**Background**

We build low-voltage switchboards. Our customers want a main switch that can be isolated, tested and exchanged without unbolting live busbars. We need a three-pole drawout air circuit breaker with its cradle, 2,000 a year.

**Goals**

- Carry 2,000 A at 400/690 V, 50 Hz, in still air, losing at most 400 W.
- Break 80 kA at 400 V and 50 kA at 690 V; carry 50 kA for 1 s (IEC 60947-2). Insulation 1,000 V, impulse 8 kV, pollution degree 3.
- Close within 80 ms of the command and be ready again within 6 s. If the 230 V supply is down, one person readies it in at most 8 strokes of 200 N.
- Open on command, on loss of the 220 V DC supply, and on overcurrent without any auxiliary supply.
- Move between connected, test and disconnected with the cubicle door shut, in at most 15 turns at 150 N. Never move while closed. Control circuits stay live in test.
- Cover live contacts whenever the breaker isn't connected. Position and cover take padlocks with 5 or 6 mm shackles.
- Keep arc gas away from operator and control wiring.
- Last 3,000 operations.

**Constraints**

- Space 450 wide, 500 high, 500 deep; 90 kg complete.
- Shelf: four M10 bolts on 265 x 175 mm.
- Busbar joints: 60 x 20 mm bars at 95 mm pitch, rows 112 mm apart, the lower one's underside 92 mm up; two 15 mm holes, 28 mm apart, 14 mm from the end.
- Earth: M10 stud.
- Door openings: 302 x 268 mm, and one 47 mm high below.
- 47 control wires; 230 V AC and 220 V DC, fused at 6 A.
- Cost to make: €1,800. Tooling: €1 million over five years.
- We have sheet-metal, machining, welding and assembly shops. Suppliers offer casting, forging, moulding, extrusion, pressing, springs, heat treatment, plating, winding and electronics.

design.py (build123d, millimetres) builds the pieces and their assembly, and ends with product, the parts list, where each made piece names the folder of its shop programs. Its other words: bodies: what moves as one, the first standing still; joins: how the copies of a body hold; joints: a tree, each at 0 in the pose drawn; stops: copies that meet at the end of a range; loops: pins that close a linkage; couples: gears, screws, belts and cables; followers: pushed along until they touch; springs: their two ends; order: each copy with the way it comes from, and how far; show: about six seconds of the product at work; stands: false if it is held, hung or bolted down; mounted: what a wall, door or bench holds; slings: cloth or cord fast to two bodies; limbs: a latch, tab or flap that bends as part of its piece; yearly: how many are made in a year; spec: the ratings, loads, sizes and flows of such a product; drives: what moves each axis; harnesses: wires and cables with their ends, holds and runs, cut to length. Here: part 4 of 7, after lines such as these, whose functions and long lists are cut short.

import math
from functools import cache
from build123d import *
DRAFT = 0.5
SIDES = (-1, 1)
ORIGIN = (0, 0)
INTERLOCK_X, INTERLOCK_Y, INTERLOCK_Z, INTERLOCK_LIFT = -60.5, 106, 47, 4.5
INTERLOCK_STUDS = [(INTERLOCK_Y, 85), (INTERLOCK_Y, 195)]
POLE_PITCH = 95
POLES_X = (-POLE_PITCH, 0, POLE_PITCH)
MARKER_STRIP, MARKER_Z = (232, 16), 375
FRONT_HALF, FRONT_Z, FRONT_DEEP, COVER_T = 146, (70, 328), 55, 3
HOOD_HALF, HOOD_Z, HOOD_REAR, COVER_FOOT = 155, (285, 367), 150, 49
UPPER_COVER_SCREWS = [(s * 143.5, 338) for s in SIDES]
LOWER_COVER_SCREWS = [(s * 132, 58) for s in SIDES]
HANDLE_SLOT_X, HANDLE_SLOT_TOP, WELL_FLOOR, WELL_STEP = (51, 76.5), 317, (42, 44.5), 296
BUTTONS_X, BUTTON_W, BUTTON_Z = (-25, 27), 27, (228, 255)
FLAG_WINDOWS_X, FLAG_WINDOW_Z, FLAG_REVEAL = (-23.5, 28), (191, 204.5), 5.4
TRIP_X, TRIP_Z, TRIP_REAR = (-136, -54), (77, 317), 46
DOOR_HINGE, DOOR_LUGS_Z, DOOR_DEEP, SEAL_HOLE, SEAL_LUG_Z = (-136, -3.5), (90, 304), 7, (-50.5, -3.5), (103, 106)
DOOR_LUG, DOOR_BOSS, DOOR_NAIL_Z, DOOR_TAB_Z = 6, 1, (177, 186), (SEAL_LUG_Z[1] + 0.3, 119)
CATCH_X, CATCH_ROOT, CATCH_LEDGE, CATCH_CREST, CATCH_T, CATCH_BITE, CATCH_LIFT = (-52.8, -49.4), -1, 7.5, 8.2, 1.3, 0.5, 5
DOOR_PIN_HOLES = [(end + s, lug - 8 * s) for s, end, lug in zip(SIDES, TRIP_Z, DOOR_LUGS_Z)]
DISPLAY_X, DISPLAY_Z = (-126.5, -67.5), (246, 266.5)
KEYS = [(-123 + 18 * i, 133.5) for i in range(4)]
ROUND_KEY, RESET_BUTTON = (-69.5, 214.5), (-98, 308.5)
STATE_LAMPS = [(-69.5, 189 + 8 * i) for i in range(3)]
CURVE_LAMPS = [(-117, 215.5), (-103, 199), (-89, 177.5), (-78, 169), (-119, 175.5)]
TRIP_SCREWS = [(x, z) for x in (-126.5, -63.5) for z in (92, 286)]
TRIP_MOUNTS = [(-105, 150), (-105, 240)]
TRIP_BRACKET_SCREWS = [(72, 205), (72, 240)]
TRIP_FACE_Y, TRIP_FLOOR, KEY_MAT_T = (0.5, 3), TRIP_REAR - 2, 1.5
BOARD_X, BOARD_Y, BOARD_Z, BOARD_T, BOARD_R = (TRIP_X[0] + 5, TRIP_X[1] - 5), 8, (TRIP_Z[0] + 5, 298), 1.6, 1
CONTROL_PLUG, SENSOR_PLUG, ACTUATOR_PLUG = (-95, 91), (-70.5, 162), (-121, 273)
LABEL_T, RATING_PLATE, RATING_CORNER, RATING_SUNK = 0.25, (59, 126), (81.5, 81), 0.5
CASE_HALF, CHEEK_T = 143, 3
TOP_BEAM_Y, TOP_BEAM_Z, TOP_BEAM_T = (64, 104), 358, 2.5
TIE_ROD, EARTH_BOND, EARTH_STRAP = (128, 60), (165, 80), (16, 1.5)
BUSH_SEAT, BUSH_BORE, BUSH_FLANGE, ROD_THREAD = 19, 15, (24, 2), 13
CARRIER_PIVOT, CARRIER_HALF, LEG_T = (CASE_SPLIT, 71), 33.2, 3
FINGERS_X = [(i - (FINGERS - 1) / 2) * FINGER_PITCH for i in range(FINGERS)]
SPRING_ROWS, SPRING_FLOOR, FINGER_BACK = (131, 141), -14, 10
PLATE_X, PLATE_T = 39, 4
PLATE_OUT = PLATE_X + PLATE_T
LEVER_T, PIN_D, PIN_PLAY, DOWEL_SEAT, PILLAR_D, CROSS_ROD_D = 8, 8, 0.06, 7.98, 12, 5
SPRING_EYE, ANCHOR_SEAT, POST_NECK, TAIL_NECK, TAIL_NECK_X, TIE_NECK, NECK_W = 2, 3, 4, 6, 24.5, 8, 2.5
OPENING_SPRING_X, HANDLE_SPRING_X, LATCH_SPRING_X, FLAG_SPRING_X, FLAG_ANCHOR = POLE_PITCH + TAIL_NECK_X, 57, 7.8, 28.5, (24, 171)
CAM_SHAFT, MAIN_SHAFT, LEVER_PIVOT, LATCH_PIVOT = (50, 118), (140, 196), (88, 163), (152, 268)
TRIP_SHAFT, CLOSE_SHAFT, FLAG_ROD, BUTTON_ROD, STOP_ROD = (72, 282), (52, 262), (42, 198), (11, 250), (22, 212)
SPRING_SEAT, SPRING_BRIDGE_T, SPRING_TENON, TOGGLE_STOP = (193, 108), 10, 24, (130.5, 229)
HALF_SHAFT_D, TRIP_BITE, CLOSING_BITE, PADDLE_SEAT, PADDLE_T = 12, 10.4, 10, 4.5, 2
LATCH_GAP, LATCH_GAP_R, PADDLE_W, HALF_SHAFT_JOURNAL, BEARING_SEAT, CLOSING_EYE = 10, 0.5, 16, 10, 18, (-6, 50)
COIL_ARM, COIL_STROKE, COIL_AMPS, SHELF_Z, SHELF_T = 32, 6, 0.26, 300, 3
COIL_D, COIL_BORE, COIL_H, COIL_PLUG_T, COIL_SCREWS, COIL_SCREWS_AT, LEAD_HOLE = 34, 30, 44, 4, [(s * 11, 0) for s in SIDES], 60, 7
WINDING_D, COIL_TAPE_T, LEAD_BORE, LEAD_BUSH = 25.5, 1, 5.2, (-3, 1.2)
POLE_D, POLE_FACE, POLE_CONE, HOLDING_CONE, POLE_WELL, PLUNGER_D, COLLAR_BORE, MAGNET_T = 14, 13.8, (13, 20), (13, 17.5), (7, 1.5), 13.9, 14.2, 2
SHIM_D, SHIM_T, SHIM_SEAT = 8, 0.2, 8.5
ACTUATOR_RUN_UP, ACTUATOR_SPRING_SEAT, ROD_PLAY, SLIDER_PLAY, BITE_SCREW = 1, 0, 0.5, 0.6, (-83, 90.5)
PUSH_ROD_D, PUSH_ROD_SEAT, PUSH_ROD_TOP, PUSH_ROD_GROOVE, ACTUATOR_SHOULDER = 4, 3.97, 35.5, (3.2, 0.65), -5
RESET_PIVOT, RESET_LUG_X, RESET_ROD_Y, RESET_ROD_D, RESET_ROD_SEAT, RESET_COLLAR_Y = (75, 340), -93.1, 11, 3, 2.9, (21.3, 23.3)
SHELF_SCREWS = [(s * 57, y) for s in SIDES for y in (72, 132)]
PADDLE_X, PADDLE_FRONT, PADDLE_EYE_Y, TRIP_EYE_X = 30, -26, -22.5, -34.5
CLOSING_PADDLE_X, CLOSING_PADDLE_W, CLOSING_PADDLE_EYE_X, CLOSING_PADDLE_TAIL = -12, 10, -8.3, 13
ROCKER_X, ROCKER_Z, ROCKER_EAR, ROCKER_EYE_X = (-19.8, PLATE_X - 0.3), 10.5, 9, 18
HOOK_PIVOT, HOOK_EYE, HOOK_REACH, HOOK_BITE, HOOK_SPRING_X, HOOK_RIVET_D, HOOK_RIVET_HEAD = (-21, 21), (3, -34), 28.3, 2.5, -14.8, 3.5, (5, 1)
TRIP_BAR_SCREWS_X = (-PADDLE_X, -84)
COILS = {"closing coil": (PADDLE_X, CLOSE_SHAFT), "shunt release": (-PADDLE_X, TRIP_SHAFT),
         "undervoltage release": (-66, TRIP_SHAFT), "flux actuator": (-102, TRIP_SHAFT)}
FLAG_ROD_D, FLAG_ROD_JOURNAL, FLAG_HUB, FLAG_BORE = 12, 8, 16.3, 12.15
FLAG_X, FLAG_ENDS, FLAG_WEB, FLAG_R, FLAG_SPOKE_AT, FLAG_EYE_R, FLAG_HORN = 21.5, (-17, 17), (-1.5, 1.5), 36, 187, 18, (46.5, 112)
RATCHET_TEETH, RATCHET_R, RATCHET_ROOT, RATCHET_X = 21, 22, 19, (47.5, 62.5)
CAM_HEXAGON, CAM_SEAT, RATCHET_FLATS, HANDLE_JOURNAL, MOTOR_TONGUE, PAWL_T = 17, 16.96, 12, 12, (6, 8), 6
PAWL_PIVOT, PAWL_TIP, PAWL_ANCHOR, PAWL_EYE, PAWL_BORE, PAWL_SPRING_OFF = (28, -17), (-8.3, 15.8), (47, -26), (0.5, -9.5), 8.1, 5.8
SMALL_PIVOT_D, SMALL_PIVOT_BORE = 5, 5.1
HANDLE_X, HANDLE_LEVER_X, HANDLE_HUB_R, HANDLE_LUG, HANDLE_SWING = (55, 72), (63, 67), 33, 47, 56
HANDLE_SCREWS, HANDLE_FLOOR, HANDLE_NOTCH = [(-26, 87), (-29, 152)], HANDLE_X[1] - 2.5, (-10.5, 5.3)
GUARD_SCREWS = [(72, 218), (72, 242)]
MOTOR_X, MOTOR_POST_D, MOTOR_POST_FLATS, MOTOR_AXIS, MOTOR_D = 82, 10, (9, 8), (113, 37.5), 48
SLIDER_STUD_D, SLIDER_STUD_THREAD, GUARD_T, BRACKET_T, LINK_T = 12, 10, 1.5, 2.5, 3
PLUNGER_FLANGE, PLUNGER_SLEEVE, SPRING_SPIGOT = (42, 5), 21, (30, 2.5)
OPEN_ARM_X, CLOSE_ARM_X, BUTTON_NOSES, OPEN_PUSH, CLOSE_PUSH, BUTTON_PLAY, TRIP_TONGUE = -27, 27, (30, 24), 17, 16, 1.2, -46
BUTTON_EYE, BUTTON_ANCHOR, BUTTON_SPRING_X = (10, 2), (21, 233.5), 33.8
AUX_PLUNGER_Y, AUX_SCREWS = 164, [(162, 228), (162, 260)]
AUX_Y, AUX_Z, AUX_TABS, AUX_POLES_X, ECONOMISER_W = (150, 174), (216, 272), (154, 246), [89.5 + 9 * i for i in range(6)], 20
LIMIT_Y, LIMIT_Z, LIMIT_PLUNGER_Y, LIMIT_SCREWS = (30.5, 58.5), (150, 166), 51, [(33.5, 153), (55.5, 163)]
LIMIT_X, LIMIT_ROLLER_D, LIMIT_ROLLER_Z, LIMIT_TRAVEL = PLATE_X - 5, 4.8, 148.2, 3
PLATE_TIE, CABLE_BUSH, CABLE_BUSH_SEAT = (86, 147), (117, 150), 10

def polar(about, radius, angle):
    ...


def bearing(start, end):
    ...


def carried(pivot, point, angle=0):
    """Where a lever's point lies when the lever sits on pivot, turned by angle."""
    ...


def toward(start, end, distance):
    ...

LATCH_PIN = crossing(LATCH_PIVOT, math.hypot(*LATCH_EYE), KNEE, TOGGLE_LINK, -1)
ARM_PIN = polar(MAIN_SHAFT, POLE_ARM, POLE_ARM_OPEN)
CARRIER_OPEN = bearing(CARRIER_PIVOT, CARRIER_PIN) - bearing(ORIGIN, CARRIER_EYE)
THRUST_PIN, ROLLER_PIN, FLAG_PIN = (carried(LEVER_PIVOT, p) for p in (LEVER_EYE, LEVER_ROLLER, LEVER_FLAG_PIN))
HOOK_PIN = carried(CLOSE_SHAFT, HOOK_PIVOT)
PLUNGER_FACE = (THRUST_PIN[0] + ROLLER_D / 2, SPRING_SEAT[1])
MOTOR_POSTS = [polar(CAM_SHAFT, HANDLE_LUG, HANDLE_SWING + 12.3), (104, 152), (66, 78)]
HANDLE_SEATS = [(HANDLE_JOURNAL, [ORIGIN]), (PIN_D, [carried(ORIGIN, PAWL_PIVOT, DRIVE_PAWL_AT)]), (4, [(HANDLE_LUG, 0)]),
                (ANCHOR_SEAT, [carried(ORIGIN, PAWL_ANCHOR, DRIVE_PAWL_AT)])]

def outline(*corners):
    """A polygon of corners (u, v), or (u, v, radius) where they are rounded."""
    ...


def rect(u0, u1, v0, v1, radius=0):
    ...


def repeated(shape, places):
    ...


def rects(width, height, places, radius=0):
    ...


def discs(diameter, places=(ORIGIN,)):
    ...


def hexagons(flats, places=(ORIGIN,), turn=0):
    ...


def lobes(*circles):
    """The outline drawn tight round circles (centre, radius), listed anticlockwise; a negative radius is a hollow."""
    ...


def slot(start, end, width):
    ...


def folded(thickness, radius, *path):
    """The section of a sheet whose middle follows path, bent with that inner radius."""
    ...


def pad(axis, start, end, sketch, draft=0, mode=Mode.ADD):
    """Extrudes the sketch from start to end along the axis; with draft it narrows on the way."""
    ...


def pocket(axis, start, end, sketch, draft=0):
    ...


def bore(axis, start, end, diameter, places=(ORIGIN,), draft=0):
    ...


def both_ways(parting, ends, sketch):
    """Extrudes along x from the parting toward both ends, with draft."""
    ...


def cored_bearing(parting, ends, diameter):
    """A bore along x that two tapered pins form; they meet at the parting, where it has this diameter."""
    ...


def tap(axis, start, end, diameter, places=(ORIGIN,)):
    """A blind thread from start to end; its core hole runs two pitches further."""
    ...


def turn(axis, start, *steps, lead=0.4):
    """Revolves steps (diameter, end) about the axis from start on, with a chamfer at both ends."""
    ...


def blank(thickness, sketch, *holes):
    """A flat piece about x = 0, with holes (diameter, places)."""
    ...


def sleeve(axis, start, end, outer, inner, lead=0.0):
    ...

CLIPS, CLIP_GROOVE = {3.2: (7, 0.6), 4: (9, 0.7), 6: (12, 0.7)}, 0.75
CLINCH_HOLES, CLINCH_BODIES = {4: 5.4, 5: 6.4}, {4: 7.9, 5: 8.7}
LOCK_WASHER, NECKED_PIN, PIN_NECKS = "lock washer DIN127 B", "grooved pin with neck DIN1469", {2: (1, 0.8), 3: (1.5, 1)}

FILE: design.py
def half_shaft(steps, solid, paddles, width):
    """Half of it is milled away where the latch passes; at rest the edge of its solid half stands in the latch's way."""
    radius = HALF_SHAFT_D / 2 + 1
    with BuildPart() as piece:
        turn("x", *steps)
        with BuildSketch(Plane.XY.rotated((solid, 0, 0))):
            add(rect(-LATCH_GAP / 2, LATCH_GAP / 2, -2 * radius, 0, LATCH_GAP_R))
        extrude(amount=radius, both=True, mode=Mode.SUBTRACT)
        pocket("z", PADDLE_SEAT, radius, rects(width + 0.2, 20, [(x, 0) for x in paddles]))
        bore("z", -radius, radius, 4, [(x, 0) for x in paddles])
    return piece.part


CLOSING_HALF_SHAFT = ((-PLATE_OUT, (HALF_SHAFT_JOURNAL - 0.05, 0.1 - PLATE_X), (HALF_SHAFT_D, ROCKER_X[1] - PADDLE_T - 0.1), (HALF_SHAFT_JOURNAL - 0.05, PLATE_OUT)),
                      bearing(CLOSE_SHAFT, FLAG_ROD) + CLOSING_BITE, [CLOSING_PADDLE_X], CLOSING_PADDLE_W)  # it is fitted with its seat down
TRIP_HALF_SHAFT = ((TRIP_BAR_SCREWS_X[1] - 11, (HALF_SHAFT_D + 0.01, PLATE_OUT + 1)), bearing(LATCH_PIVOT, TRIP_SHAFT) + TRIP_BITE, TRIP_BAR_SCREWS_X, PADDLE_W)


@cache
def make_closing_half_shaft():
    return half_shaft(*CLOSING_HALF_SHAFT)


@cache
def make_trip_half_shaft():
    return half_shaft(*TRIP_HALF_SHAFT)


@cache
def make_bearing_outer_ring():
    with BuildPart() as piece:
        turn("z", -3.2, (BEARING_SEAT + 0.01, 0), (19.5, 0.8), lead=0.2)
        bore("z", -3.2, 0.8, 15.1)
    return piece.part


@cache
def make_bearing_inner_ring():
    return sleeve("z", -3.2, 0.8, 15, HALF_SHAFT_D)


@cache
def make_closing_paddle():
    """The hook lifts it by its finger; its tail stops under a cross rod."""
    left, right = (CLOSING_PADDLE_X + s * CLOSING_PADDLE_W / 2 for s in SIDES)
    finger, eye, front, catch, tail = -FLAG_X - 2, CLOSING_PADDLE_EYE_X + 3.3, PADDLE_FRONT, HOOK_PIVOT[0], CLOSING_PADDLE_TAIL + 3
    with BuildPart() as piece:
        through = ("z", -PADDLE_SEAT - PADDLE_T, -PADDLE_SEAT)
        pad(*through, outline((finger, front, 2), (eye, front, 2), (eye, front + 7, 2), (right, front + 11, 2), (right, tail, 2), (left, tail, 2), (left, catch, 2),
                              (finger, catch)))
        bore(*through, 4.3, [(CLOSING_PADDLE_X, 0)])
        bore(*through, SPRING_EYE, [(CLOSING_PADDLE_EYE_X, PADDLE_EYE_Y)])
    return piece.part


@cache
def make_closing_rocker():
    """It turns freely on the half-shaft and carries the hook. The button lifts its front; the coil presses its rear.
    Its tail rests under the same rod as the paddle's, which leaves the hook 0.8 to catch again."""
    (left, right), ear, front, half, tail = ROCKER_X, ROCKER_EAR, PADDLE_FRONT, PADDLE_T / 2, CLOSING_PADDLE_TAIL + 3
    middle, left_edge, right_edge, lug, rear = ROCKER_Z + half, left + 2 * PADDLE_T, right - 2 * PADDLE_T, HOOK_PIVOT[0] - front, COIL_ARM + 5
    with BuildPart() as piece:
        pad("y", -ear, ear, folded(PADDLE_T, PADDLE_T, (left + half, -ear), (left + half, middle), (right - half, middle), (right - half, -ear)))
        fillet(piece.edges().filter_by(Axis.X).group_by(Axis.Z)[0], ear - 1)
        pad("x", right - PADDLE_T, right, outline((0, -ear), (tail, -ear, 2), (tail, -PADDLE_SEAT, 1), (0, -PADDLE_SEAT)))
        through = ("z", ROCKER_Z, ROCKER_Z + PADDLE_T)
        pad(*through, outline((left_edge, front), (-7, front, 2), (-7, -ear, 3), (ROCKER_EYE_X - 3.5, -ear, 3), (ROCKER_EYE_X - 3.5, front, 2),
                              (right_edge, front, 2), (right_edge, rear, 2), (25, rear, 2), (25, ear, 3), (left_edge, ear)))
        pad("y", front, front + 2 * lug, folded(PADDLE_T, PADDLE_T, (left + half, HOOK_PIVOT[1] + lug), (left + half, middle), (left_edge + 2, middle)))
        fillet(piece.edges().filter_by(Axis.X).group_by(Axis.Z)[-1], lug - 1)
        bore("x", left, left + PADDLE_T, HALF_SHAFT_D + 0.1)
        bore("x", right - PADDLE_T, right, HALF_SHAFT_JOURNAL + 0.1)
        bore("x", left, left + PADDLE_T, HOOK_RIVET_D + 0.1, [HOOK_PIVOT])
        bore(*through, SPRING_EYE, [(ROCKER_EYE_X, PADDLE_EYE_Y)])
    return piece.part


@cache
def make_anti_pumping_hook():
    """It couples the rocker to the closing paddle. The contact flag kicks its foot as the breaker closes, and the trip bar lifts its tail:
    then the paddle drops in front of its nose, and it can't catch again until the command is taken off."""
    return blank(LINK_T, outline((-5, 10, 8), (-5, -3, 4), (0, -10, 6), (0, -HOOK_REACH), (-HOOK_BITE, -HOOK_REACH), (3, -45, 1.5), (6.5, -45, 1.5),
                                 (6.5, 6, 3), (20, 6, 1), (20, 10, 2.5)), (SMALL_PIVOT_BORE, [ORIGIN]), (SPRING_EYE, [HOOK_EYE]))


def hook_rivet(end, long):
    with BuildPart() as piece:
        turn("z", -PADDLE_T - long, (end, -PADDLE_T), (HOOK_RIVET_D, 0), (SMALL_PIVOT_D, LINK_T + 0.4), (8, LINK_T + 1.4), lead=0.2)
    return piece.part


@cache
def make_hook_rivet():
    return hook_rivet(*HOOK_RIVET_HEAD)


@cache
def make_trip_bar():
    """The button and the interlock slider lift its front, and with it the hook's tail; three releases press its rear.
    At rest it touches none of them: it lies under the screw that sets the latch's bite to 0.65."""
    (inner, outer), front, rear, web, finger = TRIP_BAR_SCREWS_X, PADDLE_FRONT, COIL_ARM + 5, COIL_ARM - 10, 2.5 - FLAG_X
    with BuildPart() as piece:
        through = ("z", PADDLE_SEAT, PADDLE_SEAT + PADDLE_T)
        pad(*through, outline((finger, front, 1), (finger, front + 11, 2), (inner + 8, front + 15, 2), (inner + 8, rear, 2), (-108, rear, 2), (-108, web, 2),
                              (outer - 8, 10, 4), (outer - 8, -24, 2), (INTERLOCK_X + 3.5, -24, 2), (INTERLOCK_X + 3.5, -9.5, 2), (outer + 8, -9.5, 2),
                              (outer + 8, web, 2), (inner - 8, web, 2), (inner - 8, front, 2), (OPEN_ARM_X - 4, front, 1),
                              (OPEN_ARM_X - 4, TRIP_TONGUE, 2), (OPEN_ARM_X + 2, TRIP_TONGUE, 2), (OPEN_ARM_X + 2, front, 1)))
        bore(*through, 4.3, [(x, 0) for x in TRIP_BAR_SCREWS_X])
        bore(*through, SPRING_EYE, [(TRIP_EYE_X, PADDLE_EYE_Y)])
    return piece.part


def button(x, arm, hub, reach, paddle, push):
    """A rocker on the button rod. Its own spring holds its lip behind the cover and its nose clear of the paddle that it lifts,
    so that the cover's place has no say in the latches; its horn ends the push."""
    half, nose = BUTTON_W / 2 - 0.6, (reach, paddle - BUTTON_PLAY - 3 - BUTTON_ROD[1])
    horn = carried(ORIGIN, (COVER_T + 1.5 - BUTTON_ROD[0], 24), -push)
    with BuildPart() as piece:
        both_ways(arm, (x - half, x + half), outline((-11, -18.5, 0.8), (-7.5, -18.5), (-7.5, -22.3), (-8, -22.6), (-8, -24.2), (-5.9, -24.2), (-5.9, -17), (-8.6, -15, 2),
                                                     (-8.9, -11, 2), (-6.4, -5.5, 6), (-8, 0.5, 4), (-8, 4), (-10.5, 4, 2), (-10.5, 0, 4), (-8.8, -5, 8), (-11.8, -11.5, 2)))
        both_ways(arm, hub, discs(9))
        both_ways(arm, (x - 9, x + 9), rect(-9, 0, -1, 1))
        for i, end in enumerate(((nose, 3), (horn, 1.5), (BUTTON_EYE, 3))):
            both_ways(arm, (arm - 2, arm + 2), lobes((ORIGIN, 3.5 if i else 4.2), end))
        both_ways(arm, (arm - 1.2, arm + 1.2), outline((-9, 0), (-7.8, -5.3), (-10, -11.3), (-9.5, -17.5), (-6.5, -17.5), toward(ORIGIN, nose, 12)))  # rib
        cored_bearing(arm, hub, 5.2)
        bore("x", arm - 2, arm + 2, SPRING_EYE, [BUTTON_EYE])
    return piece.part


@cache
def make_open_button():
    return button(BUTTONS_X[0], OPEN_ARM_X, (-38.6, -12), BUTTON_NOSES[0], TRIP_SHAFT[1] + PADDLE_SEAT, OPEN_PUSH)


@cache
def make_close_button():
    return button(BUTTONS_X[1], CLOSE_ARM_X, (14, 38.6), BUTTON_NOSES[1], CLOSE_SHAFT[1] + ROCKER_Z, CLOSE_PUSH)


def flag_drum():
    """A drum segment behind a window, on a spoke and a hub."""
    with BuildSketch(mode=Mode.PRIVATE) as drum:
        Circle(FLAG_R)
        Circle(FLAG_R - 2.2, mode=Mode.SUBTRACT)
        add(outline(ORIGIN, polar(ORIGIN, 60, 157), polar(ORIGIN, 60, 213)), mode=Mode.INTERSECT)
    both_ways(0, FLAG_ENDS, drum.sketch)
    both_ways(0, FLAG_ENDS, discs(FLAG_HUB))
    both_ways(0, FLAG_WEB, outline(*(carried(ORIGIN, corner, FLAG_SPOKE_AT) for corner in ((0, -3), (FLAG_R - 1, -3), (FLAG_R - 1, 3), (0, 3)))))


@cache
def make_contact_flag():
    """The main shaft's crank pin runs in the slot of its tail; its horn kicks the anti-pumping hook."""
    with BuildPart() as piece:
        flag_drum()
        both_ways(0, FLAG_WEB, slot(ORIGIN, (73, 0), 13.5))
        both_ways(0, FLAG_WEB, lobes((ORIGIN, 5.5), (polar(ORIGIN, *FLAG_HORN), 3)))
        pocket("x", -2, 2, slot((60, 0), (73, 0), 8.2))
        cored_bearing(0, FLAG_ENDS, FLAG_BORE)
    return piece.part


@cache
def make_charge_flag():
    """A spring holds its tail up against the pin of the storage lever."""
    with BuildPart() as piece:
        flag_drum()
        both_ways(0, FLAG_WEB, outline((-3, 0), (-3, -10, 2.9), (49, -10, 2.9), (49, -4, 2.9), (9, -4, 3), (5, 0)))
        cored_bearing(0, FLAG_ENDS, FLAG_BORE)
        bore("x", *FLAG_WEB, SPRING_EYE, [polar(ORIGIN, FLAG_EYE_R, FLAG_SPOKE_AT)])
    return piece.part


# Charging by hand and motor

def ratchet_wheel():
    with BuildPart() as piece:
        pad("x", *RATCHET_X, outline(*((*polar(ORIGIN, r, i * 360 / RATCHET_TEETH), rounding)
                                      for i in range(RATCHET_TEETH) for r, rounding in ((RATCHET_ROOT, 0.6), (RATCHET_R, 0)))))
    return piece.part


@cache
def make_ratchet():
    with BuildPart() as piece:
        add(ratchet_wheel())
        with BuildSketch(Plane.YZ):
            Circle(BUSH_BORE / 2 + 0.03)
            Rectangle(20, RATCHET_FLATS + 0.12, mode=Mode.INTERSECT)
        extrude(amount=RATCHET_X[1], mode=Mode.SUBTRACT)
    return piece.part

@cache
def make_pawl():
    return blank(PAWL_T, outline(PAWL_TIP, (-4, PAWL_TIP[1], 1), (9, 0, 7), (2.8, -12.5, 2), (-2, -12.5, 2), (-7.6, -2, 7), (-5.8, 10.5)),
                 (PAWL_BORE, [ORIGIN]), (SPRING_EYE, [PAWL_EYE]))


def pressed_pivot(diameter):
    with BuildPart() as piece:
        turn("z", -PLATE_T, (diameter + 0.04, 0), (diameter, PAWL_T + 0.7), (diameter + 3, PAWL_T + 1.9), lead=0.3)
    return piece.part


@cache
def make_pawl_pin():
    return pressed_pivot(PIN_D)


@cache
def make_pawl_stud():
    with BuildPart() as piece:
        turn("z", -PLATE_T, (PIN_D + 0.04, 0), (12, 2.9), (PIN_D, 9.1), (6, 9.1 + CLIP_GROOVE), (PIN_D, 11.3), lead=0.3)
    return piece.part


@cache
def make_handle_lever():
    with BuildPart() as piece:
        pad("x", *HANDLE_LEVER_X, outline((-14, -14, 12), (14, -14, 12), (14, 14, 6), (3, 24, 6), (2, 44, 10), (-18, 90, 30), (-24, 160, 4), (-34, 160, 4),
                                          (-37, 70, 30), (-20, 20, 20)))
        pad("x", *HANDLE_LEVER_X, outline((0, -14), (14, -14, 6), (HANDLE_LUG + 5, -4, 4), (HANDLE_LUG + 5, 5, 4.9), (0, 5)))  # this lug ends the stroke
        for diameter, places in (*HANDLE_SEATS, (3, HANDLE_SCREWS)):
            bore("x", *HANDLE_LEVER_X, diameter, places)
    return piece.part


@cache
def make_handle():
    """A shell over lever, ratchet and pawl, open to the left."""
    (left, right), wall, rear = HANDLE_X, 2, MOTOR_POSTS[0][0] - 5 - CAM_SHAFT[0]
    with BuildPart() as piece:
        pad("x", left, right, outline((-25, 8), (rear, 8), (rear, 50, 10), (-11, 95, 40), (-18, 178, 2), (-38, 178, 2), (-45, 115, 300), (-45, 66, 60)), DRAFT)
        pad("x", left, right, discs(2 * HANDLE_HUB_R), DRAFT)
        pocket("x", left, HANDLE_FLOOR, outline((-23, 8), (rear - wall, 8), (rear - wall, 49.5, 8), (-13, 94.5, 40), (-20, 176, 1), (-36, 176, 1),
                                                (-43, 115, 300), (-43, 66, 60)), DRAFT)
        bore("x", left, HANDLE_FLOOR, 2 * (HANDLE_HUB_R - wall), draft=DRAFT)
        pocket("x", left, HANDLE_LEVER_X[1] + 0.3, rect(25, 40, *HANDLE_NOTCH))
        pad("x", HANDLE_FLOOR, HANDLE_LEVER_X[1], discs(10, HANDLE_SCREWS), DRAFT)
        bore("x", left, right, 3.4, HANDLE_SCREWS)
        bore("x", right, HANDLE_FLOOR, 6.4, HANDLE_SCREWS, DRAFT)
        bore("x", left, right, 12.3)
    return piece.part


@cache
def make_handle_guard():
    """It shuts the cover's well behind the handle."""
    half = GUARD_T / 2
    wall, face = PLATE_OUT + half, FRONT_DEEP + 0.5 + half
    with BuildPart() as piece:
        pad("z", 190, 253, folded(GUARD_T, GUARD_T, (wall, 80), (wall, face), (HANDLE_SLOT_X[0], face)))
        pad("y", face - half, face + half, rect(HANDLE_SLOT_X[0] - 2, HANDLE_SLOT_X[1] + 2, 190, 298, 2))
        bore("x", PLATE_OUT, PLATE_OUT + GUARD_T, 4.5, GUARD_SCREWS)
    return piece.part


@cache
def make_motor_post():
    """It screws onto a stud of the plate."""
    wide, long = MOTOR_POST_FLATS
    with BuildPart() as piece:
        turn("x", PLATE_OUT, (MOTOR_POST_D, MOTOR_X))
        tap("x", PLATE_OUT, PLATE_OUT + ROD_THREAD, 6)
        tap("x", MOTOR_X, MOTOR_X - ROD_THREAD, 6)
        pocket("x", MOTOR_X - long, MOTOR_X, rects(12, 2, [(0, s * (wide / 2 + 1)) for s in SIDES]))
    return piece.part


@cache
def make_gearmotor():
    with BuildPart() as piece:
        pad("x", MOTOR_X, MOTOR_X + 4, outline((20, 84, 8), (54, 84), (60, 69, 3), (78, 69, 4), (112, 100, 8), (112, 170, 6), (20, 170, 8)))
        pad("x", MOTOR_X + 4, 134, rect(12, 96, 86, 153, 12))
        pad("z", 140, 232, discs(MOTOR_D, [MOTOR_AXIS]))
        pad("z", 232, 238, discs(20, [MOTOR_AXIS]))
        bore("x", MOTOR_X, MOTOR_X + 20, 22.1, [CAM_SHAFT])
        bore("x", MOTOR_X, MOTOR_X + 4, 6.6, MOTOR_POSTS)
    return piece.part


@cache
def make_gearmotor_output():
    """It covers only the shaft's tongue, so that the motor slides off inside the cheek and comes out to the front."""
    with BuildPart() as piece:
        turn("x", MOTOR_X - 1.8, (22, MOTOR_X + 20))
        pocket("x", MOTOR_X - 2, MOTOR_X + 7, rects(12, 6.05, [ORIGIN]))
    return piece.part


@cache
def make_handle_spacer():
    return sleeve("x", HANDLE_X[1] + 0.3, MOTOR_X - 2.2, 18, HANDLE_JOURNAL + 0.1)


# Coils, switches and interlock

@cache
def make_coil_shelf():
    (y, z), middle, centres = RESET_PIVOT, SHELF_T / 2, [coil_point(coil)[:2] for coil in COILS]
    with BuildPart() as piece:
        pad("y", y - 7, y + 7, folded(SHELF_T, SHELF_T, (-85, middle), (RESET_LUG_X + middle, middle), (RESET_LUG_X + middle, z + 6 - SHELF_Z)))
        fillet(piece.edges().filter_by(Axis.X).group_by(Axis.Z)[-1], 3)
        bore("x", RESET_LUG_X, RESET_LUG_X + SHELF_T, SMALL_PIVOT_D, [(y, z - SHELF_Z)])
        pad("z", 0, SHELF_T, outline((-44, 48, 3), (44, 48, 3), (44, 62, 2), (66, 62, 3), (66, 142, 3), (32, 142, 3), (32, 102, 3), (15, 102, 2), (15, 64, 3),
                                     (-15, 64, 3), (-15, 142, 3), (-70, 142, 3), (-120, 122, 3), (-120, y + 11, 3), (-83, y + 11, 1.9), (-83, y + 7, 1.9),
                                     (-86, y + 7), (-86, y - 7), (-80, y - 7, 3), (-70, 62, 3), (-44, 62, 2)))
        bore("z", 0, SHELF_T, 4.5, SHELF_SCREWS)
        bore("z", 0, SHELF_T, 4, [BITE_SCREW])
        bore("z", 0, SHELF_T, POLE_D + 0.6, centres)
        bore("z", 0, SHELF_T, 3.2, [carried(centre, point, COIL_SCREWS_AT) for centre in centres for point in COIL_SCREWS])
    return piece.part


def coil_plug(*pole):
    turn("z", 0, (COIL_BORE + 0.06, COIL_PLUG_T), *pole, lead=0.3)
    bore("z", 0, COIL_PLUG_T, 3, COIL_SCREWS)


def coned_core(mouth, top, throat=POLE_WELL[0]):
    (well, floor), seat = POLE_WELL, POLE_FACE - SHIM_T
    with BuildPart() as piece:
        coil_plug((POLE_D, top))
        revolve(Plane.ZX * outline((seat, 0), (seat, throat / 2), (top, mouth / 2), (top, 0)), Axis.Z, mode=Mode.SUBTRACT)
        bore("z", floor, seat, well)
        bore("z", 0, floor, PUSH_ROD_D + 0.2)
    return piece.part


@cache
def make_coil_core():
    """Its hollow cone keeps the pull up over the whole stroke."""
    return coned_core(*POLE_CONE)


@cache
def make_undervoltage_core():
    """A blunter cone, which holds the tripping spring down on the economiser's small current; the shim lands on its flat floor."""
    return coned_core(*HOLDING_CONE, SHIM_SEAT)


@cache
def make_residual_shim():
    """It keeps the undervoltage plunger off the iron, so that the release lets go at about half the rated voltage."""
    return sleeve("z", POLE_FACE - SHIM_T, POLE_FACE, SHIM_D, PUSH_ROD_D + 0.1)


@cache
def make_actuator_core():
    with BuildPart() as piece:
        coil_plug((POLE_D, POLE_FACE - MAGNET_T))
        bore("z", POLE_WELL[1], POLE_FACE, POLE_WELL[0])
    return piece.part


@cache
def make_holding_magnet():
    return sleeve("z", POLE_FACE - MAGNET_T, POLE_FACE, POLE_D, POLE_WELL[0])


@cache
def make_coil_collar():
    """It leads the flux from the can into the plunger's side."""
    with BuildPart() as piece:
        coil_plug()
        bore("z", 0, COIL_PLUG_T, COLLAR_BORE)
    return piece.part


@cache
def make_coil_bobbin():
    end, middle, inner, rim = COIL_PLUG_T, COIL_H / 2, POLE_D / 2 + 0.08, COIL_BORE / 2 - 0.2
    half = [(end, inner + 0.17), (end, rim), (end + 1, rim), (end + 1.3, inner + 1)]
    with BuildPart() as piece:
        revolve(Plane.ZX * outline((middle, inner), *half, *[(COIL_H - z, r) for z, r in half[::-1]]), Axis.Z)
    return piece.part


@cache
def make_coil_winding():
    return sleeve("z", COIL_PLUG_T + 1.3, COIL_H - COIL_PLUG_T - 1.3, WINDING_D, POLE_D + 2.16)


@cache
def make_actuator_winding():
    return make_coil_winding()


@cache
def make_coil_tape():
    """Wound over the winding, it insulates it from the can and anchors the splices of its two leads."""
    with BuildPart() as piece:
        add(sleeve("z", COIL_PLUG_T + 1.3, COIL_H - COIL_PLUG_T - 1.3, WINDING_D + 2 * COIL_TAPE_T, WINDING_D))
        bore("y", 0, COIL_D, LEAD_BORE, [(0, COIL_H / 2)])
    return piece.part


@cache
def make_lead_bush():
    with BuildPart() as piece:
        turn("z", LEAD_BUSH[0], (LEAD_HOLE + 0.08, 0), (LEAD_HOLE + 2, LEAD_BUSH[1]), lead=0.3)
        bore("z", *LEAD_BUSH, LEAD_BORE)
    return piece.part


@cache
def make_coil_can():
    with BuildPart() as piece:
        add(sleeve("z", 0, COIL_H, COIL_D, COIL_BORE, 0.4))
        bore("y", 0, COIL_D, LEAD_HOLE, [(0, COIL_H / 2)])
    return piece.part


def coned_plunger(mouth, top, tip=POLE_WELL[0] / 2 + 0.1):
    """Drawn pulled in."""
    rod, radius, slope = PUSH_ROD_SEAT / 2, PLUNGER_D / 2, (mouth / 2 - tip) / (top - POLE_FACE)
    with BuildPart() as piece:
        revolve(Plane.ZX * outline((POLE_FACE, rod), (POLE_FACE, tip), (POLE_FACE + (radius - tip) / slope, radius), (COIL_H - 0.4, radius),
                                   (COIL_H, radius - 0.4), (COIL_H, rod)), Axis.Z)
    return piece.part


@cache
def make_coil_plunger():
    return coned_plunger(*POLE_CONE)


@cache
def make_undervoltage_plunger():
    mouth, top = HOLDING_CONE
    return coned_plunger(mouth, top + SHIM_T, SHIM_SEAT / 2)


ROCKER_TOP, TRIP_BAR_TOP = (z + PADDLE_T - SHELF_Z - SHELF_T for z in (CLOSE_SHAFT[1] + ROCKER_Z, TRIP_SHAFT[1] + PADDLE_SEAT))


def push_rod(foot):
    """Its clip stops under the core."""
    groove, wide = PUSH_ROD_GROOVE
    with BuildPart() as piece:
        turn("z", foot, (PUSH_ROD_D, -wide), (groove, 0), (PUSH_ROD_D, PUSH_ROD_TOP), lead=0.5)
    return piece.part


@cache
def make_closing_rod():
    return push_rod(ROCKER_TOP + ROD_PLAY)


@cache
def make_tripping_rod():
    return push_rod(TRIP_BAR_TOP + ROD_PLAY)


@cache
def make_actuator_plunger():
    """A magnet holds it up against the spring in its bore, until a pulse cancels the flux; it runs free before it strikes the trip bar."""
    with BuildPart() as piece:
        turn("z", TRIP_BAR_TOP + ACTUATOR_RUN_UP, (PUSH_ROD_D, ACTUATOR_SHOULDER), (PLUNGER_D, COIL_H - POLE_FACE), lead=0.3)
        bore("z", ACTUATOR_SPRING_SEAT, COIL_H, POLE_WELL[0])
    return piece.part


@cache
def make_reset_lever():
    """The fired actuator presses its toe down, and it pops the reset button out; the button lifts the plunger back to its magnet."""
    toe = SHELF_Z + SHELF_T + ACTUATOR_SHOULDER - RESET_PIVOT[1]
    return blank(PAWL_T, outline((-4, toe - 6, 5), (35.5, toe - 4.5, 2), (35.5, toe, 1), (4, toe, 4), (4, -6), (5.5, -3, 4), (5.5, 5.5, 5),
                                 (-5.5, 5.5, 5), (-5.5, -3, 4), (-4, -6)), (SMALL_PIVOT_BORE, [ORIGIN]))


@cache
def make_reset_lever_pin():
    return pressed_pivot(SMALL_PIVOT_D)


@cache
def make_trip_slider():
    """At rest it hangs on its studs, clear of both cam and trip bar."""
    y, top = INTERLOCK_Y, TRIP_SHAFT[1] + PADDLE_SEAT - SLIDER_PLAY
    with BuildPart() as piece:
        pad("x", -LINK_T / 2, LINK_T / 2, outline(
            (y - 4, INTERLOCK_Z + 5), (y, INTERLOCK_Z - 2, 2), (y + 4, INTERLOCK_Z + 5), (y + 4, 62), (y + 8, 70), (y + 8, 212, 6), (55, 272, 6), (55, top, 2.9),
            (49, top, 2.9), (48, 260, 10), (y - 8, 206, 6), (y - 8, 70), (y - 4, 62)))
        pocket("x", -2, 2, repeated(slot((0, -0.1), (0, 0.1 - INTERLOCK_LIFT), 8.2), INTERLOCK_STUDS))
    return piece.part


@cache
def make_slider_stud():
    """It screws onto a stud of the plate."""
    seat = -INTERLOCK_X - PLATE_OUT
    with BuildPart() as piece:
        turn("z", 1, (8, seat + 1.7), (6, seat + 1.7 + CLIP_GROOVE), (8, seat + 4), lead=0.3)
        pad("z", 0, seat - 1.7, hexagons(SLIDER_STUD_D))
        tap("z", 0, SLIDER_STUD_THREAD, 6)
    return piece.part


@cache
def make_auxiliary_switch():
    y, z = AUX_TABS
    with BuildPart() as piece:
        pad("x", 84.5, CASE_HALF, rect(*AUX_Y, *AUX_Z, 2))
        pocket("y", AUX_Y[0], y, rects(7.8, 44, [(x, z) for x in AUX_POLES_X]))
        bore("z", AUX_Z[0], 250, 6.1, [(POLE_PITCH, AUX_PLUNGER_Y)])
        bore("x", CASE_HALF - 9, CASE_HALF, 5, AUX_SCREWS)
    return piece.part


@cache
def make_economiser():
    return blank(ECONOMISER_W, rect(*AUX_Y, *AUX_Z, 2), (5.5, AUX_SCREWS))


@cache
def make_cable_bush():
    with BuildPart() as piece:
        turn("z", -PLATE_T - 1, (CABLE_BUSH_SEAT + 0.08, 0), (13, 1.5), lead=0.5)
        bore("z", -PLATE_T - 1, 1.5, 7.5)
    return piece.part


@cache
def make_auxiliary_plunger():
    with BuildPart() as piece:
        turn("z", 195, (6, 240), lead=2)
    return piece.part


@cache
def make_limit_switch():
    with BuildPart() as piece:
        pad("x", PLATE_X - 10, PLATE_X, rect(*LIMIT_Y, *LIMIT_Z, 2))
        pocket("z", LIMIT_Z[0], LIMIT_ROLLER_Z + 8 + LIMIT_TRAVEL, rects(3.1, LIMIT_ROLLER_D + 0.1, [(LIMIT_X, LIMIT_PLUNGER_Y)]))
        bore("x", PLATE_X - 10, PLATE_X, 3.2, LIMIT_SCREWS)
    return piece.part


@cache
def make_limit_plunger():
    half = LIMIT_ROLLER_D / 2
    return blank(3, outline((-half, -half, half - 0.05), (half, -half, half - 0.05), (half, 8), (-half, 8)))


# Trip unit

def trip_outline(inset, radius=2):
    return rect(TRIP_X[0] + inset, TRIP_X[1] - inset, TRIP_Z[0] + inset, TRIP_Z[1] - inset, radius)


@cache
def make_trip_unit_face():
    front, back = TRIP_FACE_Y
    tunnel = BOARD_Y - 2
    with BuildPart() as piece:
        pad("y", BOARD_Y, front, trip_outline(2.3), DRAFT)
        pocket("y", BOARD_Y, back, trip_outline(4.3, 1), DRAFT)
        pad("y", back, BOARD_Y, discs(6.5, TRIP_SCREWS), DRAFT)
        bore("y", BOARD_Y, 1.6, 2.4, TRIP_SCREWS, DRAFT)
        pad("y", back, tunnel, discs(4.5, CURVE_LAMPS), DRAFT)  # tunnels keep each lamp's light to its window
        pad("y", back, tunnel, rects(5.6, 4.6, STATE_LAMPS, 1.5), DRAFT)
        for window in (rect(*DISPLAY_X, *DISPLAY_Z, 2), rects(11, 11, KEYS, 1.5), rects(3.2, 2.2, STATE_LAMPS, 0.5), discs(7.4, [ROUND_KEY]),
                       discs(2, CURVE_LAMPS), discs(5.3, [RESET_BUTTON])):
            pocket("y", front, tunnel, window, DRAFT)
        pocket("y", 0, 1.2, rect(*TRIP_X, 117.5, 118.5))
    return piece.part


@cache
def make_trip_unit_case():
    """Posts hold the board; ribs back it behind the keys."""
    board, wall = BOARD_Y + BOARD_T, TRIP_X[1] - 3.5
    with BuildPart() as piece:
        pad("y", BOARD_Y, TRIP_REAR, trip_outline(2.3), DRAFT)
        pocket("y", BOARD_Y, TRIP_FLOOR, trip_outline(4.3, 1), DRAFT)
        for x, z in TRIP_SCREWS:
            out = math.copysign(1, x - sum(TRIP_X) / 2)
            pad("y", TRIP_FLOOR, board, outline((x + 6 * out, z - 5.3), (x + 6 * out, z + 5.3), (x - 5.3 * out, z + 5.3, 5), (x - 5.3 * out, z - 5.3, 5)), DRAFT)
        pad("y", TRIP_FLOOR, TRIP_FLOOR - 8, discs(7.5, TRIP_MOUNTS), DRAFT)
        for x, z in (KEYS[1][0] + 2, KEYS[1][1]), (ROUND_KEY[0] - 4, ROUND_KEY[1]):
            pad("y", TRIP_FLOOR, board, rect(x, wall, z - 0.9, z + 0.9), DRAFT)
        bore("y", TRIP_FLOOR, TRIP_REAR, 3.3, [RESET_BUTTON])
        bore("y", TRIP_REAR, board + 2, 6.8, TRIP_SCREWS, DRAFT)
        bore("y", board, board + 2, 3.2, TRIP_SCREWS)
        bore("y", TRIP_REAR, TRIP_FLOOR - 6.5, 2.9, TRIP_MOUNTS, DRAFT)
        for plug, size in ((CONTROL_PLUG, (48, 17)), (SENSOR_PLUG, (20, 44)), (ACTUATOR_PLUG, (18, 14))):
            pocket("y", TRIP_FLOOR, TRIP_REAR, rects(*size, [plug], 2))
    return piece.part


@cache
def make_trip_board():
    """Its x and y are the product's x and z; its top faces the front."""
    with BuildPart() as piece:
        pad("z", 0, BOARD_T, rect(*BOARD_X, *BOARD_Z, BOARD_R))
        bore("z", 0, BOARD_T, 3.2, TRIP_SCREWS)
    return piece.part


@cache
def make_display():
    with BuildPart() as piece:
        pad("y", 3, BOARD_Y, rect(DISPLAY_X[0] - 2, DISPLAY_X[1] + 2, DISPLAY_Z[0] - 3, DISPLAY_Z[1] + 3))
        pad("y", 1.2, 3, rect(DISPLAY_X[0] + 0.2, DISPLAY_X[1] - 0.2, DISPLAY_Z[0] + 0.2, DISPLAY_Z[1] - 0.2, 2))
    return piece.part


@cache
def make_keypad():
    """Each key stands on the mat over its switch."""
    mat, (_, back) = BOARD_Y - KEY_MAT_T, TRIP_FACE_Y
    with BuildPart() as piece:
        pad("y", BOARD_Y, mat, outline((-130.5, 125.5), (-61, 125.5), (-61, 221), (-77, 221), (-77, 208.5), (-65, 208.5), (-65, 141.5), (-130.5, 141.5)))
        pad("y", mat, back, rects(13.5, 13.5, KEYS, 2), DRAFT)
        pad("y", mat, back, rects(13, 10.5, [ROUND_KEY], 2), DRAFT)
        pad("y", back, 0, rects(10.5, 10.5, KEYS, 1.5))
        pad("y", back, 0, discs(7, [ROUND_KEY]))
        pocket("y", BOARD_Y, BOARD_Y - 3.8, rects(10.5, 7.5, KEYS + [ROUND_KEY], 0.5), DRAFT)
        bore("y", BOARD_Y, BOARD_Y - 5.3, 4.5, KEYS + [ROUND_KEY])
    return piece.part


@cache
def make_reset_button():
    """A cap on a steel rod; a spring on its collar keeps the rod against the reset lever."""
    with BuildPart() as piece:
        pad("y", RESET_COLLAR_Y[0], -DOOR_DEEP - DOOR_BOSS - 0.5, discs(5.1), DRAFT)  # pressed home, it still stands out of the door's boss
        fillet(piece.edges().group_by(Axis.Y)[0], 1)
        pad("y", *RESET_COLLAR_Y[::-1], discs(7.5), DRAFT)
        bore("y", RESET_ROD_Y, RESET_COLLAR_Y[1], RESET_ROD_SEAT)
    return piece.part


@cache
def make_reset_rod():
    """It is knurled where the button sits."""
    with BuildPart() as piece:
        turn("y", RESET_ROD_Y, (RESET_ROD_D, RESET_PIVOT[0] - 4), lead=0.3)
    return piece.part


@cache
def make_trip_unit_bracket():
    wall, seat = BRACKET_T / 2 - CASE_HALF, TRIP_REAR + BRACKET_T / 2
    with BuildPart() as piece:
        pad("z", 138, 252, folded(BRACKET_T, BRACKET_T, (wall, 82), (wall, seat), (-92, seat)))
        bore("x", -CASE_HALF, -138, CLINCH_HOLES[5], TRIP_BRACKET_SCREWS)
        bore("y", TRIP_REAR, 50, 3.8, TRIP_MOUNTS)
    return piece.part


# Front cover

def well(foot=FRONT_Z[0] + 2, wall=0):
    """The charging handle's slot in the cover, or its wall."""
    (left, right), top = HANDLE_SLOT_X, HANDLE_SLOT_TOP + wall
    arch = (right - left) / 2 + wall - 0.05
    return outline((left - wall, foot), (right + wall, foot), (right + wall, top, arch), (left - wall, top, arch))


def plug_opening():
    return rect(-120.3, 120.3, HOOD_Z[1] - 6, HOOD_Z[1] + 3)


def lug_slots():
    return rects(9, 6.7, [(DOOR_HINGE[0] - 1, z) for z in DOOR_LUGS_Z])


@cache
def make_front_cover():
    (z0, z1), (h0, h1), (s0, s1), back = FRONT_Z, HOOD_Z, HANDLE_SLOT_X, FRONT_DEEP + COVER_T
    root = FRONT_HALF + 0.5
    with BuildPart() as piece:
        pad("y", back, 0, rect(-root, root, z0 - 0.5, z1 + 0.5, 2), DRAFT)
        chamfer(piece.edges().group_by(Axis.Y)[0], 0.6)
        pad("y", FRONT_DEEP, back, rect(-root, root, COVER_FOOT, z0 + 2, 1))
        pad("y", HOOD_REAR, FRONT_DEEP, rect(-HOOD_HALF - 0.8, HOOD_HALF + 0.8, h0 - 0.8, h1 + 0.8, 2), DRAFT)
        pocket("y", HOOD_REAR, back, rect(2.2 - HOOD_HALF, HOOD_HALF - 2.2, h0 - 9, h1 - 2.2), DRAFT)
        pocket("y", back, COVER_T, rect(COVER_T - root, root - COVER_T, z0 + 2.5, z1 - 2.5), DRAFT)
        pocket("y", HOOD_REAR, back, plug_opening(), DRAFT)
        # Well of the charging handle
        pad("y", COVER_T, FRONT_DEEP, well(z0 + 1, 2.5), DRAFT)
        pocket("y", 0, back, well(), DRAFT)
        pad("y", *WELL_FLOOR, well(WELL_STEP + 1, 1))
        pocket("y", back, WELL_FLOOR[1], well(WELL_STEP), DRAFT)
        pocket("x", s0 - 4, s0 + 2, outline((22, 90, 10), (back, 89), (back, 185), (22, 184, 10)))
        pocket("x", s1 - 2, s1 + 4, lobes((CAM_SHAFT, 12.5), ((80, CAM_SHAFT[1]), 13.5)))
        # Windows
        pocket("y", 0, COVER_T, trip_outline(2))
        pocket("y", 0, 1, rect(-42, 45, 223.5, 258.5))
        pocket("y", 0, COVER_T, rects(BUTTON_W, BUTTON_Z[1] - BUTTON_Z[0], [(x, sum(BUTTON_Z) / 2) for x in BUTTONS_X]))
        high, windows = FLAG_WINDOW_Z[1] - FLAG_WINDOW_Z[0], [(x, sum(FLAG_WINDOW_Z) / 2) for x in FLAG_WINDOWS_X]
        pad("y", COVER_T, FLAG_REVEAL, rects(BUTTON_W + COVER_T, high + COVER_T, windows, 1), DRAFT)
        pocket("y", 0, FLAG_REVEAL, rects(BUTTON_W, high, windows), DRAFT)
        # Seat of the rating plate, panel lines, name strip and the knock-out for a key lock
        pocket("y", 0, RATING_SUNK, repeated(rect(-0.5, RATING_PLATE[0] + 0.5, -0.5, RATING_PLATE[1] + 0.5, 1), [RATING_CORNER]))
        for xa, xb, za, zb in ((-47.5, -47.5, z0, z1), (50, 50, 300, z1), (77.5, 77.5, 300, z1), (-47.5, 50, 299.5, 299.5), (77.5, root, 299.5, 299.5),
                               (-47.5, s0, 263, 263), (-47.5, s0, 172, 172), (3, 3, 263, 299.5), (3, 3, 172, 223.5)):
            pocket("y", 0, 0.7, rect(xa - 0.5, xb + 0.5, za - 0.5, zb + 0.5))
        pocket("y", 0, 0.6, rect(-45, 49.5, 87, 98))
        with BuildSketch(Plane.XZ):
            with Locations((BUTTONS_X[0], 282)):
                Circle(13.5)
                Circle(13, mode=Mode.SUBTRACT)
        extrude(amount=-0.2, mode=Mode.SUBTRACT)
        # Hinge lugs and sealing lug of the clear door
        x, y = DOOR_HINGE
        for z in DOOR_LUGS_Z:
            pad("z", z - DOOR_LUG / 2, z + DOOR_LUG / 2, outline((x - 2.6, 1), (x - 2.5, y - 2.5, 2), (x + 1.9, y - 2.5, 2), (x + 2, 1)))
            bore("z", z - DOOR_LUG / 2, z + DOOR_LUG / 2, 2, [DOOR_HINGE])
        pad("y", 1, -6, rect(SEAL_HOLE[0] - 2, SEAL_HOLE[0] + 2, *SEAL_LUG_Z), DRAFT)
        bore("z", *SEAL_LUG_Z, 1.5, [SEAL_HOLE])
        pocket("y", 0, COVER_T, rect(CATCH_X[0] - 0.5, CATCH_X[1] + 1.6, SEAL_LUG_Z[1], SEAL_LUG_Z[1] + 2.8))  # slot and ledge for the door's catch
        pad("y", COVER_T, CATCH_LEDGE, rect(SEAL_HOLE[0] - 2.5, SEAL_HOLE[0] + 2, SEAL_LUG_Z[1] - 2, SEAL_LUG_Z[1]), DRAFT)
        # Screw seats
        pad("y", back, TOP_BEAM_Y[0], discs(18, UPPER_COVER_SCREWS), DRAFT)
        bore("y", FRONT_DEEP, FRONT_DEEP + 4.5, 12.5, UPPER_COVER_SCREWS, DRAFT)
        bore("y", FRONT_DEEP, TOP_BEAM_Y[0], 5.5, UPPER_COVER_SCREWS + LOWER_COVER_SCREWS)
    return piece.part


def clear_door_moulding():
    """A shallow tray; a pair of knuckles straddles each lug of the cover, and its tab lies over the sealing lug and ends in a snap catch."""
    (x, y), (z0, z1), right, face, tab, ledge = DOOR_HINGE, TRIP_Z, TRIP_X[1] + 1, -DOOR_DEEP, DOOR_TAB_Z[0], SEAL_LUG_Z[1]
    tip, eye = CATCH_CREST + 1.8, polar(RESET_BUTTON, 0.6, 0)  # the eye swings clear over a popped button
    with BuildPart() as piece:
        pad("y", 0, face, rect(x - 3, right, z0 - 1, z1 + 1), DRAFT)
        edges = piece.edges().filter_by(Axis.Z).group_by(Axis.Y)[0].sort_by(Axis.X)
        fillet(edges[0], 2.9)
        fillet(piece.edges().filter_by(Axis.Z).group_by(Axis.Y)[0].sort_by(Axis.X)[-1], 1.5)
        pocket("y", 0, face + 2, rect(x - 1.3, right - 2, z0 + 1, z1 - 1), DRAFT)
        pad("y", face + 1, 0, rects(4.5, 3, [(x + 0.5, z + s * 4.75) for z in DOOR_LUGS_Z for s in SIDES]), DRAFT)
        pocket("y", face, 0, lug_slots(), DRAFT)
        pocket("z", z0 - 1, z1 + 1, outline((x - 3.2, y + 1.2), (x - 1.2, y + 3.2), (x + 3, y + 3.2), (x + 3, 1), (x - 3.2, 1)))  # room to swing
        pad("y", face, face - DOOR_BOSS, discs(9.6, [eye]))
        bore("y", face - DOOR_BOSS, 0, 7.2, [eye])
        pad("y", 0, face + 2, rect(right - 1, right + 1.2, *DOOR_NAIL_Z), DRAFT)  # a ledge for the fingernail
        pad("y", face + 2, face, rect(right - 2, SEAL_HOLE[0] + 2, *DOOR_TAB_Z), DRAFT)
        pad("y", face + 2, CATCH_ROOT, rect(right - 1, SEAL_HOLE[0] + 2, tab, tab + 2.5))
        pad("x", *CATCH_X, outline((CATCH_ROOT, tab), (CATCH_LEDGE + 0.1, tab - 0.1), (CATCH_CREST, ledge - CATCH_BITE), (tip, tab + 0.1),
                                   (tip, tab + CATCH_T - 0.2), (CATCH_ROOT, tab + CATCH_T)))
    return piece.part


@cache
def make_clear_door():
    with BuildPart() as piece:
        add(clear_door_moulding())
        for start, end in DOOR_PIN_HOLES:
            bore("z", start, end, 2.2, [DOOR_HINGE])
        bore("z", SEAL_LUG_Z[1], SEAL_LUG_Z[1] + 4, 1.5, [SEAL_HOLE])
    return piece.part


def label(width, height):
    with BuildPart() as piece:
        pad("y", 0, -LABEL_T, rect(0, width, 0, height, 0.8))
    return piece.part


@cache
def make_rating_plate():
    return label(*RATING_PLATE)


@cache
def make_notice_label():
    return label(80, 29)


@cache
def make_warning_label():
    return label(51, 20)


@cache
def make_circuit_label():
    return label(141, 28)


@cache
def make_marker_strip():
    return label(*MARKER_STRIP)


# Coil springs

def between(x, first, start, second, end):
    """The two pins or seats of a spring that lies in the plane x, each with its body."""
    return (first, (x, *start)), (second, (x, *end))


def pawl_spring(x, pawl, body, angle):
    return between(x, pawl, carried(carried(CAM_SHAFT, PAWL_PIVOT, angle), PAWL_EYE, angle), body, carried(CAM_SHAFT, PAWL_ANCHOR, angle))


def paddle_spring(x, body, shaft, underside):
    """Its upper hook goes through the eye and round the paddle's front edge."""
    return between(x, body, carried(shaft, (PADDLE_EYE_Y - 2.25, underside - 0.15)), "breaker", STOP_ROD)


def nested_spring(step):
    """The two closing springs lie one in the other, wound to opposite hands; the inner one sits on a step at each end."""
    return between(0, "spring plunger", toward(PLUNGER_FACE, SPRING_SEAT, PLUNGER_FLANGE[1] + step), "breaker", toward(SPRING_SEAT, PLUNGER_FACE, step))


def coil_point(coil, z=0):
    x, shaft = COILS[coil]
    return x, shaft[0] + COIL_ARM, SHELF_Z + SHELF_T + z


def release_spring(coil, seat):
    return (coil, coil_point(coil, seat)), ("breaker", coil_point(coil, COIL_H - POLE_WELL[1]))


POLES = dict(zip("ABC", POLES_X))
PEG_NECK, ANCHOR_NECK = PIN_NECKS[SPRING_EYE][0], PIN_NECKS[ANCHOR_SEAT][0]

# piece: (wire, outside diameter, active coils, free length, the diameters that its hooks go round if it pulls), and the two ends of each copy
SPRINGS = {
    "Closing spring": ((5.5, 42, 6, 94, None), [nested_spring(0)]),
    "Inner closing spring": ((3.6, 29, 9, 95, None), [nested_spring(SPRING_SPIGOT[1])]),
    "Opening spring": ((2.2, 14, 33, 101, (TAIL_NECK, TIE_NECK)), [between(s * OPENING_SPRING_X, "main shaft", ARM_PIN, "breaker", TIE_ROD) for s in SIDES]),
    "Contact spring": ((1, 5, 15, 26.5, None), [
        between(middle + x, f"carrier {pole}", carried(CARRIER_PIVOT, (SPRING_FLOOR, z), CARRIER_OPEN),
                f"fingers {pole}", carried(CARRIER_PIVOT, (FINGER_BACK, z), CARRIER_OPEN))
        for pole, middle in POLES.items() for x in FINGERS_X for z in SPRING_ROWS]),
    "Trip latch spring": ((1.8, 15.6, 11, 52, (TAIL_NECK, PILLAR_D)), [between(TAIL_NECK_X, "trip latch", LATCH_PIN, "breaker", TOGGLE_STOP)]),
    "Closing latch spring": ((0.8, 6.6, 16, 24, (PEG_NECK, CROSS_ROD_D)), [
        between(LATCH_SPRING_X, "closing latch", carried(FLAG_ROD, CLOSING_EYE), "breaker", BUTTON_ROD)]),
    "Flag spring": ((0.4, 4, 34, 22, (PEG_NECK, ANCHOR_NECK)), [
        between(FLAG_SPRING_X, "charge flag", polar(FLAG_ROD, FLAG_EYE_R, FLAG_SPOKE_AT + bearing(FLAG_ROD, FLAG_PIN)), "breaker", FLAG_ANCHOR)]),
    "Trip shaft spring": ((0.5, 6, 78, 51, (CROSS_ROD_D, CROSS_ROD_D)), [paddle_spring(TRIP_EYE_X, "trip half-shaft", TRIP_SHAFT, PADDLE_SEAT)]),
    "Closing shaft spring": ((0.6, 6.2, 45, 39, (CROSS_ROD_D, CROSS_ROD_D)), [
        paddle_spring(CLOSING_PADDLE_EYE_X, "closing half-shaft", CLOSE_SHAFT, -PADDLE_SEAT - PADDLE_T)]),
    "Rocker spring": ((0.5, 6, 66, 45, (CROSS_ROD_D, CROSS_ROD_D)), [paddle_spring(ROCKER_EYE_X, "closing rocker", CLOSE_SHAFT, ROCKER_Z)]),
    "Hook spring": ((0.5, 6, 36, 29, (PEG_NECK, CROSS_ROD_D)), [between(HOOK_SPRING_X, "hook", carried(HOOK_PIN, HOOK_EYE), "breaker", STOP_ROD)]),
    "Handle spring": ((1, 11, 34, 55, (POST_NECK, TIE_NECK)), [between(HANDLE_SPRING_X, "handle", polar(CAM_SHAFT, HANDLE_LUG, 0), "breaker", TIE_ROD)]),
